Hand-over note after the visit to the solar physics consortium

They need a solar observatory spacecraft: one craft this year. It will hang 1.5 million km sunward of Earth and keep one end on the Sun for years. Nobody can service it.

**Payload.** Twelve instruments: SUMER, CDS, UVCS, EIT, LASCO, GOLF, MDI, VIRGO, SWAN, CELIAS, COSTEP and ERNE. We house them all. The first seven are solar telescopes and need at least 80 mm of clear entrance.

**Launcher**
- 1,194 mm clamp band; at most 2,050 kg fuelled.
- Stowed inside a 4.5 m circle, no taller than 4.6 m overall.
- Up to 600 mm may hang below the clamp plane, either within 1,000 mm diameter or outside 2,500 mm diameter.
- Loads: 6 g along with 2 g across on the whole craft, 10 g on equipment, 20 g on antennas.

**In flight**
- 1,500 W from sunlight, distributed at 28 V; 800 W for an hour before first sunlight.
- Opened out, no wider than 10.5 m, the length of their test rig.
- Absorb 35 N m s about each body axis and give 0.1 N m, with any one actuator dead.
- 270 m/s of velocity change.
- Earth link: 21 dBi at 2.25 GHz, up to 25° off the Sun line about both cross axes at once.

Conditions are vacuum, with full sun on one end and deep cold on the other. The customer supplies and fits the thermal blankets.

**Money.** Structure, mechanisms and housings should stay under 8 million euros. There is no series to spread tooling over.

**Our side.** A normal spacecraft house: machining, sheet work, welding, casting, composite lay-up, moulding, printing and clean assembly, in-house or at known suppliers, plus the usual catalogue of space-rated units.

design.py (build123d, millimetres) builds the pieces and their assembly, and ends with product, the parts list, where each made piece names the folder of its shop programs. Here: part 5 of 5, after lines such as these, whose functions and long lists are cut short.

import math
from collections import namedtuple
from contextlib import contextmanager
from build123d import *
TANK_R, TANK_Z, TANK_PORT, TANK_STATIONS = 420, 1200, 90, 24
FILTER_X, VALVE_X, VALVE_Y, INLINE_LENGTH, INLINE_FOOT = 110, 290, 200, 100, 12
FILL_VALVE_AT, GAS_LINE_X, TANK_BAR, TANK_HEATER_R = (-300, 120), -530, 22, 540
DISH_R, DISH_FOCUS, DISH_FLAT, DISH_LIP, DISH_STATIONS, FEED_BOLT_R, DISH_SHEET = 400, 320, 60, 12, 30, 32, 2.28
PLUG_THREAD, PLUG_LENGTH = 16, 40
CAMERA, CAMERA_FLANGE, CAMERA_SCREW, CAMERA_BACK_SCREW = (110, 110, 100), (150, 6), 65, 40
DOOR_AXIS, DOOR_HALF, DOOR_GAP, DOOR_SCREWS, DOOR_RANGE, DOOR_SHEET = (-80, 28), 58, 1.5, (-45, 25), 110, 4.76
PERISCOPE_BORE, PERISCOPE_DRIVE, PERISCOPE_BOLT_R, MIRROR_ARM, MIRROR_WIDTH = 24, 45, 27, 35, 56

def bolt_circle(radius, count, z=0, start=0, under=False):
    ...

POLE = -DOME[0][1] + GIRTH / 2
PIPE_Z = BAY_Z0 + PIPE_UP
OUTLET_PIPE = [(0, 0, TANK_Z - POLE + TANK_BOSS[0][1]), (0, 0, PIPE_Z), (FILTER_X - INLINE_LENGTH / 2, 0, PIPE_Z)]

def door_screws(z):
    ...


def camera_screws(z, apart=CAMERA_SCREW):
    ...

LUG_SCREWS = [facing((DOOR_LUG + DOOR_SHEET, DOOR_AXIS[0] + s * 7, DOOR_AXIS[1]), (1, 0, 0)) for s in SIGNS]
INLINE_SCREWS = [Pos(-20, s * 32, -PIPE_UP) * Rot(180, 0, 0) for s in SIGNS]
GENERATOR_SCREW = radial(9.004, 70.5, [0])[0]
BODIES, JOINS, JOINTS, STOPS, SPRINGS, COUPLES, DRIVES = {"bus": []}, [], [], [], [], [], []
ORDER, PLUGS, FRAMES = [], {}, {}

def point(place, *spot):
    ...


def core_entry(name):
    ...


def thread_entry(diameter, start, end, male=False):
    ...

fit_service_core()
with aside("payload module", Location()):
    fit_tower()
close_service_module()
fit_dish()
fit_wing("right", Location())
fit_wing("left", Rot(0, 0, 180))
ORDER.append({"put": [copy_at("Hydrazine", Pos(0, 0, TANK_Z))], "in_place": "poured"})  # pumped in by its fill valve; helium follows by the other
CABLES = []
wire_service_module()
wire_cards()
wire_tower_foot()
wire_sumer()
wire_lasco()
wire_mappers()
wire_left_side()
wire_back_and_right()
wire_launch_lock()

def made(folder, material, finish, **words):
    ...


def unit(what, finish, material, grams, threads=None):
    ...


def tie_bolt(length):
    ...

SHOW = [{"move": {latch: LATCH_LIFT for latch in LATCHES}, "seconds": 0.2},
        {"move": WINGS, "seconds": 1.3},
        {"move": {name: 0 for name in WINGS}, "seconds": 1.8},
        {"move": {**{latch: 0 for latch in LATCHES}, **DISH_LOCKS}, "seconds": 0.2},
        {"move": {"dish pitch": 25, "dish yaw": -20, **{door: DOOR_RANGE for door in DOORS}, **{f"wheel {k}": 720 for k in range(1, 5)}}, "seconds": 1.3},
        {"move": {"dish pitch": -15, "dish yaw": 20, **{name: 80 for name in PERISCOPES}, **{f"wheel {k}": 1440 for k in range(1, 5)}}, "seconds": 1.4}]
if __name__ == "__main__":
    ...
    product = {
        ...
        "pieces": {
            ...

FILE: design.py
            "Top deck right skin": made("top_deck_right_skin", "aluminium 5052-H32", "#55565a paint"),
            "Propulsion floor skin": made("propulsion_floor_skin", "aluminium 5052-H32", "#dcdcd4 paint"),
            "Shear web skin": made("shear_web_skin", "aluminium 5052-H32", "#dcdcd4 paint"),
            "Wing side panel skin": made("wing_side_panel_skin", "aluminium 5052-H32", "#55565a paint"),
            "End panel skin": made("end_panel_skin", "aluminium 5052-H32", "#55565a paint"),
            "Corner panel skin": made("corner_panel_skin", "aluminium 5052-H32", "#55565a paint"),
            "Tower floor skin": made("tower_floor_skin", "aluminium 5052-H32", "#77787c paint"),
            "Tower roof skin": made("tower_roof_skin", "aluminium 5052-H32", "#dcdcd4 paint"),
            "Sunshield skin": made("sunshield_skin", "aluminium 5052-H32", "#c6a45c paint"),
            "Lower front panel skin": made("lower_front_panel_skin", "aluminium 5052-H32", "#b9bec4 paint"),
            "Lower back panel skin": made("lower_back_panel_skin", "aluminium 5052-H32", "#8a8b8e paint"),
            "Lower left panel skin": made("lower_left_panel_skin", "aluminium 5052-H32", "#b9bec4 paint"),
            "Lower right panel skin": made("lower_right_panel_skin", "aluminium 5052-H32", "#8a8b8e paint"),
            "Upper front panel skin": made("upper_front_panel_skin", "aluminium 5052-H32", "#dcdcd4 paint"),
            "Upper back panel skin": made("upper_back_panel_skin", "aluminium 5052-H32", "#c6a45c paint"),
            "Upper left panel skin": made("upper_left_panel_skin", "aluminium 5052-H32", "#dcdcd4 paint"),
            "Upper right panel skin": made("upper_right_panel_skin", "aluminium 5052-H32", "#c6a45c paint"),
            "Yoke skin": made("yoke_skin", "aluminium 5052-H32", "#4a4b50 paint"),
            "Inner wing panel skin": made("inner_wing_panel_skin", "aluminium 5052-H32", "#4a4b50 paint"),
            "Outer wing panel skin": made("outer_wing_panel_skin", "aluminium 5052-H32", "#4a4b50 paint"),
            "Tube ring": made("tube_ring", "aluminium 6063-T6", "aluminium"),
            "Launcher ring": made("launcher_ring", "aluminium 6063-T6", "aluminium"),
            "Thrust tube shell": made("thrust_tube_shell", "aluminium 5052-H32", "aluminium"),
            "Tower tube shell": made("tower_tube_shell", "aluminium 5052-H32", "#1c2140 paint"),
            "Tank dome": made("tank_dome", "titanium grade 2", "titanium"),
            "Girth ring": made("girth_ring", "titanium grade 2", "titanium"),
            "Tank boss": made("tank_boss", "titanium grade 2", "titanium"),
            "Outlet pipe": made("outlet_pipe", "titanium grade 2", "titanium"),
            "Branch pipe": made("branch_pipe", "titanium grade 2", "titanium"),
            "Post foot": made("post_foot", "aluminium 5052-H32", "#232850 paint"),
            "Tall post half": made("tall_post_half", "aluminium 5052-H32", "#232850 paint"),
            "Short post half": made("short_post_half", "aluminium 5052-H32", "#232850 paint"),
            "Post head": made("post_head", "aluminium 6061-T6", "#232850 paint"),
            "Antenna foot": made("antenna_foot", "aluminium 6061-T6", "#6f7073 paint"),
            "Antenna mast": made("antenna_mast", "aluminium 6061-T6", "#6f7073 paint"),
            "Battery plate": made("battery_plate", "aluminium 6061-T6", "aluminium"),
            "Battery end": made("battery_end", "aluminium 6061-T6", "aluminium"),
            "Hinge fork": made("hinge_fork", "aluminium 7075-T6", "aluminium"),
            "Hinge tongue": made("hinge_tongue", "aluminium 7075-T6", "aluminium"),
            "Hinge pin": made("hinge_pin", "stainless steel 303", "stainless steel"),
            "Latch pin": made("latch_pin", "stainless steel 303", "stainless steel"),
            "Hinge spring": made("hinge_spring", "stainless spring steel 301", "stainless steel"),
            "Latch spring": made("latch_spring", "stainless steel 304", "stainless steel"),
            "Hold-down spool": made("hold_down_spool", "titanium grade 2", "titanium"),
            "Wheel base": made("wheel_base", "aluminium 6061-T6", "aluminium"),
            "Wheel column": made("wheel_column", "aluminium 6061-T6", "aluminium"),
            "Wheel cartridge": made("wheel_cartridge", "aluminium 6061-T6", "aluminium"),
            "Wheel shaft": made("wheel_shaft", "stainless steel 303", "stainless steel"),
            "Wheel hub": made("wheel_hub", "stainless steel 303", "stainless steel"),
            "Keeper ring": made("keeper_ring", "aluminium 6061-T6", "aluminium"),
            "Wheel plug": made("wheel_plug", "aluminium 6061-T6", "aluminium"),
            "Flywheel": made("flywheel", "stainless steel 303", "stainless steel"),
            "Wheel cover": made("wheel_cover", "aluminium 5052-H32", "aluminium"),
            "Wheel plate": made("wheel_plate", "aluminium 6061-T6", "aluminium"),
            "Wheel cheek": made("wheel_cheek", "aluminium 6061-T6", "aluminium"),
            "Motor housing": made("motor_housing", "aluminium 6061-T6", "aluminium"),
            "Mid plate": made("mid_plate", "aluminium 6061-T6", "aluminium"),
            "Gear housing": made("gear_housing", "aluminium 6061-T6", "aluminium"),
            "Rotor shaft": made("rotor_shaft", "stainless steel 303", "stainless steel"),
            "Output shaft": made("output_shaft", "stainless steel 303", "stainless steel"),
            "Gimbal mast": made("gimbal_mast", "aluminium 6061-T6", "aluminium"),
            "Gimbal elbow": made("gimbal_elbow", "aluminium 6061-T6", "aluminium"),
            "Dish arm": made("dish_arm", "aluminium 6061-T6", "aluminium"),
            "Cable post": made("cable_post", "aluminium 5052-H32", "aluminium"),
            "Lock post": made("lock_post", "aluminium 6061-T6", "aluminium"),
            "Cradle plate": made("cradle_plate", "aluminium 6061-T6", "aluminium"),
            "Cradle horn": made("cradle_horn", "aluminium 6061-T6", "aluminium"),
            "Dish": made("dish", "aluminium 5052-H32", "#f0eee4 paint"),
            "Black large tray": made("large_tray", "aluminium 6061-T6", "#15161a paint"),
            "Black large lid": made("large_lid", "aluminium 6061-T6", "#15161a paint"),
            "Black square tray": made("square_tray", "aluminium 6061-T6", "#15161a paint"),
            "Black square lid": made("square_lid", "aluminium 6061-T6", "#15161a paint"),
            "Black flat tray": made("flat_tray", "aluminium 6061-T6", "#15161a paint"),
            "Black flat lid": made("flat_lid", "aluminium 6061-T6", "#15161a paint"),
            "Black small tray": made("small_tray", "aluminium 6061-T6", "#15161a paint"),
            "Black small lid": made("small_lid", "aluminium 6061-T6", "#15161a paint"),
            "Pale medium tray": made("medium_tray", "aluminium 6061-T6", "#ddd6bb paint"),
            "Pale medium lid": made("medium_lid", "aluminium 6061-T6", "#ddd6bb paint"),
            "Wrapped large tray": made("large_tray", "aluminium 6061-T6", "#5f7f9f paint"),
            "Wrapped large lid": made("large_lid", "aluminium 6061-T6", "#5f7f9f paint"),
            "Grey medium tray": made("medium_tray", "aluminium 6061-T6", "#6f7073 paint"),
            "Grey medium lid": made("medium_lid", "aluminium 6061-T6", "#6f7073 paint"),
            "Grey square tray": made("square_tray", "aluminium 6061-T6", "#6f7073 paint"),
            "Grey square lid": made("square_lid", "aluminium 6061-T6", "#6f7073 paint"),
            "Black cube tray": made("cube_tray", "aluminium 6061-T6", "#15161a paint"),
            "Black cube lid": made("cube_lid", "aluminium 6061-T6", "#15161a paint"),
            "Grey cube tray": made("cube_tray", "aluminium 6061-T6", "#6f7073 paint"),
            "Grey cube lid": made("cube_lid", "aluminium 6061-T6", "#6f7073 paint"),
            "Gold small tray": made("small_tray", "aluminium 6061-T6", "#c6a45c paint"),
            "Gold small lid": made("small_lid", "aluminium 6061-T6", "#c6a45c paint"),
            "Gold cube tray": made("cube_tray", "aluminium 6061-T6", "#c6a45c paint"),
            "Gold cube lid": made("cube_lid", "aluminium 6061-T6", "#c6a45c paint"),
            "Spacer 33": made("spacer_33", "titanium grade 2", "titanium"),
            "Spacer 90": made("spacer_90", "titanium grade 2", "titanium"),
            "Spacer 10": made("spacer_10", "titanium grade 2", "titanium"),
            "Spacer 205": made("spacer_205", "titanium grade 2", "titanium"),
            "Black medium tray": made("medium_tray", "aluminium 6061-T6", "#15161a paint"),
            "Black medium lid": made("medium_lid", "aluminium 6061-T6", "#15161a paint"),
            "Spacer 6": made("spacer_6", "titanium grade 2", "titanium"),
            "Drive card": made("drive_card", "FR4", "green plastic"),
            "Power card": made("power_card", "FR4", "green plastic"),
            "Wheel card": made("wheel_card", "FR4", "green plastic"),
            "SUMER preamplifier": made("sumer_preamplifier", "aluminium 6061-T6", "#1a2236 paint"),
            "SUMER heater box": made("sumer_heater_box", "aluminium 6061-T6", "#a9b0ae paint"),
            "LASCO filter drive": made("lasco_filter_drive", "aluminium 6061-T6", "#cfd0cb paint"),
            "LASCO junction box": made("lasco_junction_box", "aluminium 6061-T6", "#f0eee4 paint"),
            "MDI lifting block": made("mdi_lifting_block", "aluminium 6061-T6", "#a82a36 paint"),
            "Line filter": made("line_filter", "aluminium 6061-T6", "#15161a paint"),
            "Sky mapper body": made("sky_mapper_body", "aluminium 6061-T6", "#8d949b paint"),
            "Protective wrap": made("protective_wrap", "PET", "#5f7f9f plastic"),
            "LASCO stay": made("lasco_stay", "aluminium 6061-T6", "#15161a paint"),
            "GOLF hatch": made("golf_hatch", "aluminium 5052-H32", "#f0eee4 paint"),
            "Nose cheek": made("nose_cheek", "aluminium 5052-H32", "#15161a paint"),
            "Nose wrap": made("nose_wrap", "aluminium 5052-H32", "#15161a paint"),
            "LASCO bench": made("lasco_bench", "aluminium 6061-T6", "#15161a paint"),
            "LASCO bulkhead": made("lasco_bulkhead", "aluminium 6061-T6", "#15161a paint"),
            "LASCO top": made("lasco_top", "aluminium 6061-T6", "#15161a paint"),
            "LASCO hood": made("lasco_hood", "aluminium 5052-H32", "#15161a paint"),
            "LASCO barrel": made("lasco_barrel", "aluminium 6061-T6", "#15161a paint"),
            "GOLF bench": made("golf_bench", "aluminium 6061-T6", "#cfd0cb paint"),
            "GOLF bulkhead": made("golf_bulkhead", "aluminium 6061-T6", "#cfd0cb paint"),
            "GOLF top": made("golf_top", "aluminium 6061-T6", "#cfd0cb paint"),
            "GOLF hood": made("golf_hood", "aluminium 5052-H32", "#cfd0cb paint"),
            "GOLF barrel": made("golf_barrel", "aluminium 6061-T6", "#15161a paint"),
            "MDI bench": made("mdi_bench", "aluminium 6061-T6", "#161c26 paint"),
            "MDI bulkhead": made("mdi_bulkhead", "aluminium 6061-T6", "#161c26 paint"),
            "MDI top": made("mdi_top", "aluminium 6061-T6", "#161c26 paint"),
            "MDI hood": made("mdi_hood", "aluminium 5052-H32", "#161c26 paint"),
            "MDI barrel": made("mdi_barrel", "aluminium 6061-T6", "#15161a paint"),
            "CDS bench": made("cds_bench", "aluminium 6061-T6", "#c6a45c paint"),
            "CDS bulkhead": made("cds_bulkhead", "aluminium 6061-T6", "#c6a45c paint"),
            "CDS top": made("cds_top", "aluminium 6061-T6", "#c6a45c paint"),
            "CDS hood": made("cds_hood", "aluminium 5052-H32", "#c6a45c paint"),
            "CDS barrel": made("cds_barrel", "aluminium 6061-T6", "#c6a45c paint"),
            "CDS drum": made("cds_drum", "aluminium 6061-T6", "#232850 paint"),
            "CDS radiator": made("cds_radiator", "aluminium 5052-H32", "#232850 paint"),
            "MDI radiator": made("mdi_radiator", "aluminium 5052-H32", "#f0eee4 paint"),
            "GOLF radiator": made("golf_radiator", "aluminium 5052-H32", "#f0eee4 paint"),
            "SUMER radiator": made("sumer_radiator", "aluminium 5052-H32", "#b9bfb0 paint"),
            "Spoked radiator": made("spoked_radiator", "aluminium 5052-H32", "#e2d6ae paint"),
            "Eave": made("eave", "aluminium 5052-H32", "#cfd0cb paint"),
            "Door": made("door", "aluminium 5052-H32", "#c6a45c paint"),
            "GOLF snout": made("golf_snout", "aluminium 6061-T6", "#b08d57 paint"),
            "GOLF port": made("golf_port", "aluminium 6061-T6", "aluminium"),
            "Purge line": made("purge_line", "stainless steel 304", "stainless steel"),
            "Blanket hoop": made("blanket_hoop", "aluminium 6061-T4", "#15161a paint"),
            "UVCS bench": made("uvcs_bench", "aluminium 6061-T6", "#c6a45c paint"),
            "UVCS frame": made("uvcs_frame", "aluminium 6061-T6", "#c6a45c paint"),
            "UVCS disc": made("uvcs_disc", "aluminium 6061-T6", "#c6a45c paint"),
            "UVCS barrel": made("uvcs_barrel", "aluminium 6061-T6", "#15161a paint"),
            "EIT bench": made("eit_bench", "aluminium 6061-T6", "#c6a45c paint"),
            "EIT frame": made("eit_frame", "aluminium 6061-T6", "#b4b5b8 paint"),
            "EIT disc": made("eit_disc", "aluminium 6061-T6", "#b4b5b8 paint"),
            "EIT barrel": made("eit_barrel", "aluminium 6061-T6", "#15161a paint"),
            "UVCS shell": made("uvcs_shell", "aluminium 5052-H32", "#c6a45c paint"),
            "UVCS snout": made("uvcs_snout", "aluminium 5052-H32", "#c6a45c paint"),
            "UVCS collar": made("uvcs_collar", "aluminium 6061-T6", "#c6a45c paint"),
            "EIT shell": made("eit_shell", "aluminium 6061-T6", "#b4b5b8 paint"),
            "EIT collar": made("eit_collar", "aluminium 6061-T6", "#6f7073 paint"),
            "EIT head": made("eit_head", "aluminium 5052-H32", "#6f7073 paint"),
            "SUMER lower wall": made("sumer_lower_wall", "aluminium 6061-T6", "#a89a7e paint"),
            "SUMER lower side": made("sumer_lower_side", "aluminium 6061-T6", "#a89a7e paint"),
            "SUMER upper wall": made("sumer_upper_wall", "aluminium 6061-T6", "#a89a7e paint"),
            "SUMER upper side": made("sumer_upper_side", "aluminium 6061-T6", "#a89a7e paint"),
            "SUMER base": made("sumer_base", "aluminium 6061-T6", "#a89a7e paint"),
            "SUMER roof": made("sumer_roof", "aluminium 6061-T6", "#a89a7e paint"),
            "SUMER flange": made("sumer_flange", "aluminium 6061-T6", "#a89a7e paint"),
            "SUMER tube": made("sumer_tube", "aluminium 5052-H32", "#e4e2d6 paint"),
            "SUMER web": made("sumer_web", "aluminium 5052-H32", "#b5b3a2 paint"),
            "SUMER strut": made("sumer_strut", "aluminium 6061-T6", "#c9c6b2 paint"),
            "SUMER cover": made("sumer_cover", "aluminium 6061-T6", "#b7a382 paint"),
            "Angle foot": made("angle_foot", "aluminium 6061-T6", "aluminium"),
            "Mapper shelf": made("mapper_shelf", "aluminium 5052-H32", "#c3c7bd paint"),
            "Mapper root": made("mapper_root", "aluminium 6061-T6", "#f0eee4 paint"),
            "Mirror block": made("mirror_block", "aluminium 6061-T6", "#7c858d paint"),
            "VIRGO body": made("virgo_body", "aluminium 6061-T6", "#c6a45c paint"),
            "VIRGO radiometer tube": made("virgo_radiometer_tube", "aluminium 6061-T6", "#c6a45c paint"),
            "VIRGO photometer tube": made("virgo_photometer_tube", "aluminium 6061-T6", "#c6a45c paint"),
            "Shade": made("shade", "aluminium 5052-H32", "#3c3d40 paint"),
            "Tracker baffle": made("tracker_baffle", "aluminium 6061-T6", "#232850 paint"),
            "Hub washer": made("hub_washer", "stainless steel 303", "stainless steel"),
            "Rear deck core": core_entry("Rear deck"),
            "Top deck core": core_entry("Top deck"),
            "Propulsion floor core": core_entry("Propulsion floor"),
            "Shear web core": core_entry("Shear web"),
            "Wing side panel core": core_entry("Wing side panel"),
            "End panel core": core_entry("End panel"),
            "Corner panel core": core_entry("Corner panel"),
            "Tower floor core": core_entry("Tower floor"),
            "Tower roof core": core_entry("Tower roof"),
            "Sunshield core": core_entry("Sunshield"),
            "Lower front panel core": core_entry("Lower front panel"),
            "Lower back panel core": core_entry("Lower back panel"),
            "Lower left panel core": core_entry("Lower left panel"),
            "Lower right panel core": core_entry("Lower right panel"),
            "Upper front panel core": core_entry("Upper front panel"),
            "Upper back panel core": core_entry("Upper back panel"),
            "Upper left panel core": core_entry("Upper left panel"),
            "Upper right panel core": core_entry("Upper right panel"),
            "Yoke core": core_entry("Yoke"),
            "Inner wing panel core": core_entry("Inner wing panel"),
            "Outer wing panel core": core_entry("Outer wing panel"),
            "Grommet 50": unit("sleeve grommet for a hole of 50 mm", "black rubber", "silicone", 7),
            "Grommet 16": unit("sleeve grommet for a hole of 16 mm", "black rubber", "silicone", 2),
            "Cap screw M8x50": {"bought": "ISO4762 M8x50"},
            "Cap screw M6x20": {"bought": "ISO4762 M6x20"},
            "Cap screw M5x35": {"bought": "ISO4762 M5x35"},
            "Cap screw M4x12": {"bought": "ISO4762 M4x12"},
            "Cap screw M3x8": {"bought": "ISO4762 M3x8"},
            "Cap screw M6x16": {"bought": "ISO4762 M6x16"},
            "Button screw M3x6": {"bought": "ISO7380 M3x6"},
            "Cap screw M5x16": {"bought": "ISO4762 M5x16"},
            "Cap screw M6x35": {"bought": "ISO4762 M6x35"},
            "Cap screw M5x20": {"bought": "ISO4762 M5x20"},
            "Grommet 150": unit("sleeve grommet for a hole of 150 mm", "black rubber", "silicone", 21),
            "Tie bolt M6x220": tie_bolt(220),
            "Button screw M6x40": {"bought": "ISO7380 M6x40"},
            "Grommet 80": unit("sleeve grommet for a hole of 80 mm", "black rubber", "silicone", 11),
            "Cap screw M8x35": {"bought": "ISO4762 M8x35"},
            "Tie bolt M6x240": tie_bolt(240),
            "Tie bolt M6x210": tie_bolt(210),
            "Tie bolt M6x190": tie_bolt(190),
            "Tie bolt M6x280": tie_bolt(280),
            "Tie bolt M6x170": tie_bolt(170),
            "Tie bolt M6x160": tie_bolt(160),
            "Tie bolt M6x140": tie_bolt(140),
            "Tie bolt M6x130": tie_bolt(130),
            "Cap screw M4x35": {"bought": "ISO4762 M4x35"},
            "Button screw M4x10": {"bought": "ISO7380 M4x10"},
            "Cap screw M6x25": {"bought": "ISO4762 M6x25"},
            "Cap screw M4x20": {"bought": "ISO4762 M4x20"},
            "Cap screw M4x30": {"bought": "ISO4762 M4x30"},
            "Cap screw M3x10": {"bought": "ISO4762 M3x10"},
            "Cap screw M3x12": {"bought": "ISO4762 M3x12"},
            "Button screw M4x45": {"bought": "ISO7380 M4x45"},
            "Cap screw M5x25": {"bought": "ISO4762 M5x25"},
            "Cap screw M4x25": {"bought": "ISO4762 M4x25"},
            "Tie bolt M6x115": tie_bolt(115),
            "Cap screw M6x60": {"bought": "ISO4762 M6x60"},
            "Tie bolt M6x245": tie_bolt(245),
            "Cap screw M8x45": {"bought": "ISO4762 M8x45"},
            "Grommet 40": unit("sleeve grommet for a hole of 40 mm", "black rubber", "silicone", 6),
            "Cap screw M5x12": {"bought": "ISO4762 M5x12"},
            "Cap screw M4x10": {"bought": "ISO4762 M4x10"},
            "Cap screw M4x55": {"bought": "ISO4762 M4x55"},
            "Grommet 8": unit("sleeve grommet for a hole of 8 mm", "black rubber", "silicone", 1),
            "Tube rivet": {"bought": "RIVET 5x9.04"},
            "Web rivet": {"bought": "RIVET 4x6.14"},
            "Nut M6": {"bought": "ISO4032 M6"},
            "Battery tie rod": {"bought": "ROD M6x410"},
            "Stop pin": {"bought": "ISO2338 6x20"},
            "Set screw M4x16": {"bought": "ISO4026 M4x16"},
            "Hinge clip": {"bought": "DIN6799 8"},
            "Latch clip": {"bought": "DIN6799 3.2"},
            "Wheel O-ring": {"bought": "ORING 321x3"},
            "Column O-ring": {"bought": "ORING 40x1.5"},
            "Clinch nut M4": {"bought": "CLINCH M4"},
            "Sealing washer": unit("bonded sealing washer for M4, 4.1 x 7 x 1", "stainless steel", "stainless steel 316", 0.2),
            "Purge valve": unit("capped purge valve M5, with its sealing ring", "stainless steel", "stainless steel 316", 9, [thread_entry(5, (0, 0, 0), (0, 0, -6), True)]),
            "Fill valve": unit("capped fill and drain valve M12 for hydrazine or helium, 30 bar", "titanium", "titanium grade 2", 70, [thread_entry(12, (0, 0, 0), (0, 0, -12), True)]),
            "Damper": unit("rotary viscous damper with two arms, 15 N m s/rad", "aluminium", "aluminium", 120),
            "Damper shaft": unit("rotary viscous damper with two arms, 15 N m s/rad", "aluminium", "aluminium", 25),
            "Converter": unit("DC-DC converter unit, 36 to 60 V in, 28 V 500 W out at 92%, with fuse, trip and blocking diode", "aluminium", "aluminium", 1500),
            "Charger": unit("charge regulator unit, 28 V in, 47 V 2 A out, with cut-off", "aluminium", "aluminium", 1100),
            "Transponder": unit("S-band transponder unit 28 V 20 W", "aluminium", "aluminium", 1400),
            "Amplifier": unit("S-band power amplifier unit 28 V, 10 W out", "aluminium", "aluminium", 1300),
            "Computer": unit("flight computer unit 28 V 10 W with RS-485 bus", "aluminium", "aluminium", 1000),
            "Tape recorder": unit("tape recorder unit 28 V, 1 Gbit", "aluminium", "aluminium", 1800),
            "Memory": unit("solid-state recorder unit 28 V, 2 Gbit", "aluminium", "aluminium", 1200),
            "Fold mirror": unit("ultraviolet fold mirror 40 mm, on a 45 degree prism", "chrome", "glass", 80),
            "Grating": unit("concave ultraviolet grating 40 mm, on a 45 degree prism", "chrome", "glass", 80),
            "Radiometer": unit("solar radiometer head 40 mm, 28 V 1 W", "#15161a paint", "aluminium", 90),
            "Bearing 626 inner": {"bought": "BEARING 626"},
            "Bearing 626 outer": {"bought": "BEARING 626"},
            "Bearing 6001 inner": {"bought": "BEARING 6001"},
            "Bearing 6001 outer": {"bought": "BEARING 6001"},
            "Bearing 6805 inner": {"bought": "BEARING 6805"},
            "Bearing 6805 outer": {"bought": "BEARING 6805"},
            "Hinge bush": unit("PTFE-lined bronze bush 10 x 12 x 20", "bronze", "bronze", 5),
            "Wave spring": unit("bearing preload wave spring 27.6 x 23, 3.2 free, 40 N", "stainless steel", "spring steel", 2),
            "Wheel stator": unit("frameless eight-pole brushless motor 56 mm with Hall sensors, 28 V 3 A, 0.07 Nm/A", "copper", "steel", 260),
            "Wheel rotor": unit("frameless eight-pole brushless motor 56 mm with Hall sensors, 28 V 3 A, 0.07 Nm/A", "steel", "steel", 95),
            "Stepper stator": unit("frameless 1.8 degree stepper motor 50 mm, main and spare windings, 28 V 0.4 A, 0.2 Nm", "copper", "steel", 150),
            "Stepper rotor": unit("frameless 1.8 degree stepper motor 50 mm, main and spare windings, 28 V 0.4 A, 0.2 Nm", "steel", "steel", 70),
            "Circular spline": unit("strain wave reducer set, size 17, 100:1", "steel", "steel", 75),
            "Flexspline": unit("strain wave reducer set, size 17, 100:1", "steel", "steel", 35),
            "Wave generator": unit("strain wave reducer set, size 17, 100:1", "steel", "steel", 60, [thread_entry(3, point(GENERATOR_SCREW, 0, 0, -1), point(GENERATOR_SCREW, 0, 0, -6))]),
            "Set screw M3x6": {"bought": "ISO4026 M3x6"},
            "Grommet": unit("cable grommet for a 60 mm hole", "black rubber", "silicone", 6),
            "Potentiometer track": unit("ring potentiometer 10k, 56 mm", "black plastic", "plastic", 8),
            "Potentiometer wiper": unit("ring potentiometer 10k, 56 mm", "brass", "brass", 4),
            "Dish feed": unit("S-band splash plate feed, 50 ohm", "#f0eee4 paint", "aluminium", 650, [thread_entry(5, point(p), point(p, 0, 0, -12)) for p in bolt_circle(FEED_BOLT_R, 4, 12, 45)]),
            "Connector": unit("hermetic multipin connector with keyed plug and sealing ring, M16 shell, 13 A a contact", "#b8a26a paint", "aluminium", 45, [thread_entry(PLUG_THREAD, (0, 0, 0), (0, 0, -7), True)]),
            "Thruster": unit("4 N hydrazine thruster with 28 V valve and bed heater", "#d8d8da paint", "nickel alloy", 330, [thread_entry(12, (0, 0, 0), (0, 0, -12), True)]),
            "Fuel filter": unit("hydrazine filter 15 micron, with pressure transducer, fill port and two outlets", "titanium", "titanium grade 2", 450, [thread_entry(5, point(p), point(p, 0, 0, -INLINE_FOOT)) for p in INLINE_SCREWS]),
            "Latch valve": unit("hydrazine latch valve 28 V", "titanium", "titanium grade 2", 550, [thread_entry(5, point(p), point(p, 0, 0, -INLINE_FOOT)) for p in INLINE_SCREWS]),
            "Diaphragm": unit("tank diaphragm 730 mm", "black rubber", "rubber EPDM", 1900),
            "Hydrazine": unit("hydrazine propellant, 250 litres", "clear", "liquid hydrazine", 250000),
            "Cell stack": unit("string of 16 nickel-cadmium cells, 20 Ah, 21 V, with thermistor", "stainless steel", "steel", 14400),
            "Cell string": unit("string of glass-covered silicon solar cells, 70 W when new", "#8189b4 paint", "glass", 560),
            "Gyro": unit("rate gyro 28 V 10 W", "#15161a paint", "aluminium", 4500),
            "Fine Sun sensor": unit("fine Sun sensor 28 V 3 W", "#232850 paint", "aluminium", 2200),
            "Coarse Sun sensor": unit("coarse Sun sensor", "aluminium", "aluminium", 120),
            "Hold-down": unit("wing hold-down and release unit 28 V", "#6f7073 paint", "aluminium", 480),
            "Pin puller": unit("resettable pin puller actuator 28 V 1.5 A, 12 mm stroke, 110 N pull, 5 kN shear, with detent and end switch", "titanium", "titanium", 130),
            "Pin puller pin": unit("resettable pin puller actuator 28 V 1.5 A, 12 mm stroke, 110 N pull, 5 kN shear, with detent and end switch", "stainless steel", "stainless steel 17-4PH", 27),
            "Lock bush": unit("PTFE-lined bronze bush 10 x 12 x 20", "bronze", "bronze", 5),
            "Cable clip": unit("cushioned P-clip for a 7.5 mm cable bundle, M4", "stainless steel", "stainless steel 316", 4),
            "Grommet 10": unit("sleeve grommet for a hole of 10 mm", "black rubber", "silicone", 1),
            "Battery fuse": unit("fuse 30 A 60 V in a bolt-down holder", "#15161a paint", "aluminium", 70),
            "Low-gain antenna": unit("S-band low-gain antenna, 50 ohm", "#d9c3a0 paint", "aluminium", 250),
            "Mirror radiator": unit("sheet of second-surface mirror tiles", "#f0eee4 paint", "glass", 60),
            "Film heater": unit("polyimide film heater 28 V 10 W with thermistor", "#b4611e plastic", "plastic", 8),
            "Star tracker": unit("star tracker head 28 V 8 W", "#c9cacc paint", "aluminium", 6500),
            "Camera": unit("cooled CCD camera head 28 V 5 W", "#2b3038 paint", "aluminium", 2400, [thread_entry(5, point(p), point(p, 0, 0, -10)) for p in camera_screws(-CAMERA[2], CAMERA_BACK_SCREW)]),
            "Objective": unit("objective with entrance filter, 94 mm", "clear", "glass", 210),
            "Concave mirror": unit("off-axis ultraviolet mirror 130 mm, focal length 1850", "chrome", "glass", 900),
            "Periscope mirror": unit("plane mirror 60 x 48", "chrome", "glass", 36),
            "Lyman-alpha detector": unit("microchannel plate detector 28 V 2 W", "#15161a paint", "glass", 250),
            "Door drive": unit("geared stepper door actuator 28 V 0.2 A, 1 Nm, 1.5 peak, with end switches", "bronze", "titanium", 420, [thread_entry(4, point(p), point(p, 0, 0, -10)) for p in door_screws(0)]),
            "Door drive output": unit("geared stepper door actuator 28 V 0.2 A, 1 Nm, 1.5 peak, with end switches", "steel", "steel", 40, [thread_entry(3, point(p, 0, 0, -DOOR_SHEET), point(p, 0, 0, -DOOR_SHEET - 8)) for p in LUG_SCREWS]),
            "Periscope drive": unit("hollow-shaft geared stepper actuator 70 mm, 28 V 0.2 A, 1 Nm, 1.5 peak, with encoder", "#9aa0a6 paint", "aluminium", 380, [thread_entry(4, point(p), point(p, 0, 0, -10)) for p in bolt_circle(PERISCOPE_BOLT_R, 2, 0, 0, True)]),
            "Periscope drive output": unit("hollow-shaft geared stepper actuator 70 mm, 28 V 0.2 A, 1 Nm, 1.5 peak, with encoder", "steel", "steel", 60),
        },
        "bodies": BODIES,
        "joins": JOINS,
        "joints": JOINTS,
        "stops": STOPS,
        "springs": SPRINGS,
        "couples": COUPLES,
        "drives": DRIVES,

        # Rail            source                                     V       A    carried by
        # Array           32 cell strings, 2,240 W when new          50      34   1.3 mm2 wires: two across each panel's strings, and two in a 4 mm cable from each of six panels to the regulator
        # Battery A, B    2 x 32 nickel-cadmium cells, 20 Ah         40-47   20   a 6 mm plus lead through a 30 A fuse, and a 6 mm minus lead, to two converters and a charger
        # Main bus        three array and four battery converters    28      54   10 mm ring with the data bus, box to box; a link through each tray's floor to the next tray
        # Tower           distribution's twelve fused switches       28      16   10 and 8 mm risers to tower power A and B; 8 mm white bundles round the tower's foot
        # Logic           the regulator on each card                 5       0.1  on the card
        #
        # Load                        driver or input                       cable
        # Wheel motors, 3 A peak      the bridges on each wheel card        8 mm from wheel drive's fused switches; 4 mm to the card; 2.5 mm with the Hall leads to the stator
        # Gimbal steppers, 0.4 A      mechanism drive                       5 mm each
        # Gimbal potentiometers       mechanism drive's sense inputs        2.5 mm each
        # Door drives, 0.2 A          a card in the instrument's box        6 to 9 mm each, with the end switches' leads
        # Periscope drives, 0.2 A     drive cards in SWAN electronics       5 mm each, with the encoder's leads
        # Thrusters, latch valves     thruster drive                        3 and 4 mm each; the pressure transducer, 4 mm
        # Tank heaters, 40 W          thruster drive                        4 mm, from one to the next
        # Hold-downs                  release electronics                   4 mm each
        # Dish pin pullers, 1.5 A     release electronics, one at a time    4 mm each, with the end switch's leads
        # Gyros, trackers, fine Sun   attitude computer                     6 to 8 mm; the trackers and Sun sensors by way of their boxes
        # Coarse Sun sensors          fault electronics                     4 mm each
        # Cameras, detectors, heaters each instrument's box                 4 to 12 mm each
        # Antennas and dish feed      transponders, power amplifier         5 mm coaxial
        # There is no stop button and no brake: the SAFE line holds each card's controller in reset, which cuts every drive
        "cables": CABLES,
        "order": ORDER,
        "show": SHOW,
        "balances": True,
        "stands": False,
        "mounted": ["Launcher ring-1"],  # on the launcher, or on a stand
        "spec": {"grams": 1850000, "size": [9500, 3680, 4100], "volts": 28, "watts": 1500, "loads": [{"in": "Tank dome-1", "bar": TANK_BAR}],
                 "hot": {copy: 40 for copy in BODIES["bus"] if copy.startswith("Film heater")},  # switched by their thermistors
                 "flows": [{"of": "hydrazine", "bar": TANK_BAR, "in": [0, 0, TANK_Z - POLE - 5], "out": [OUTLET_PIPE[-1][0] - 5, 0, PIPE_Z], "bore": 4}]},
    }
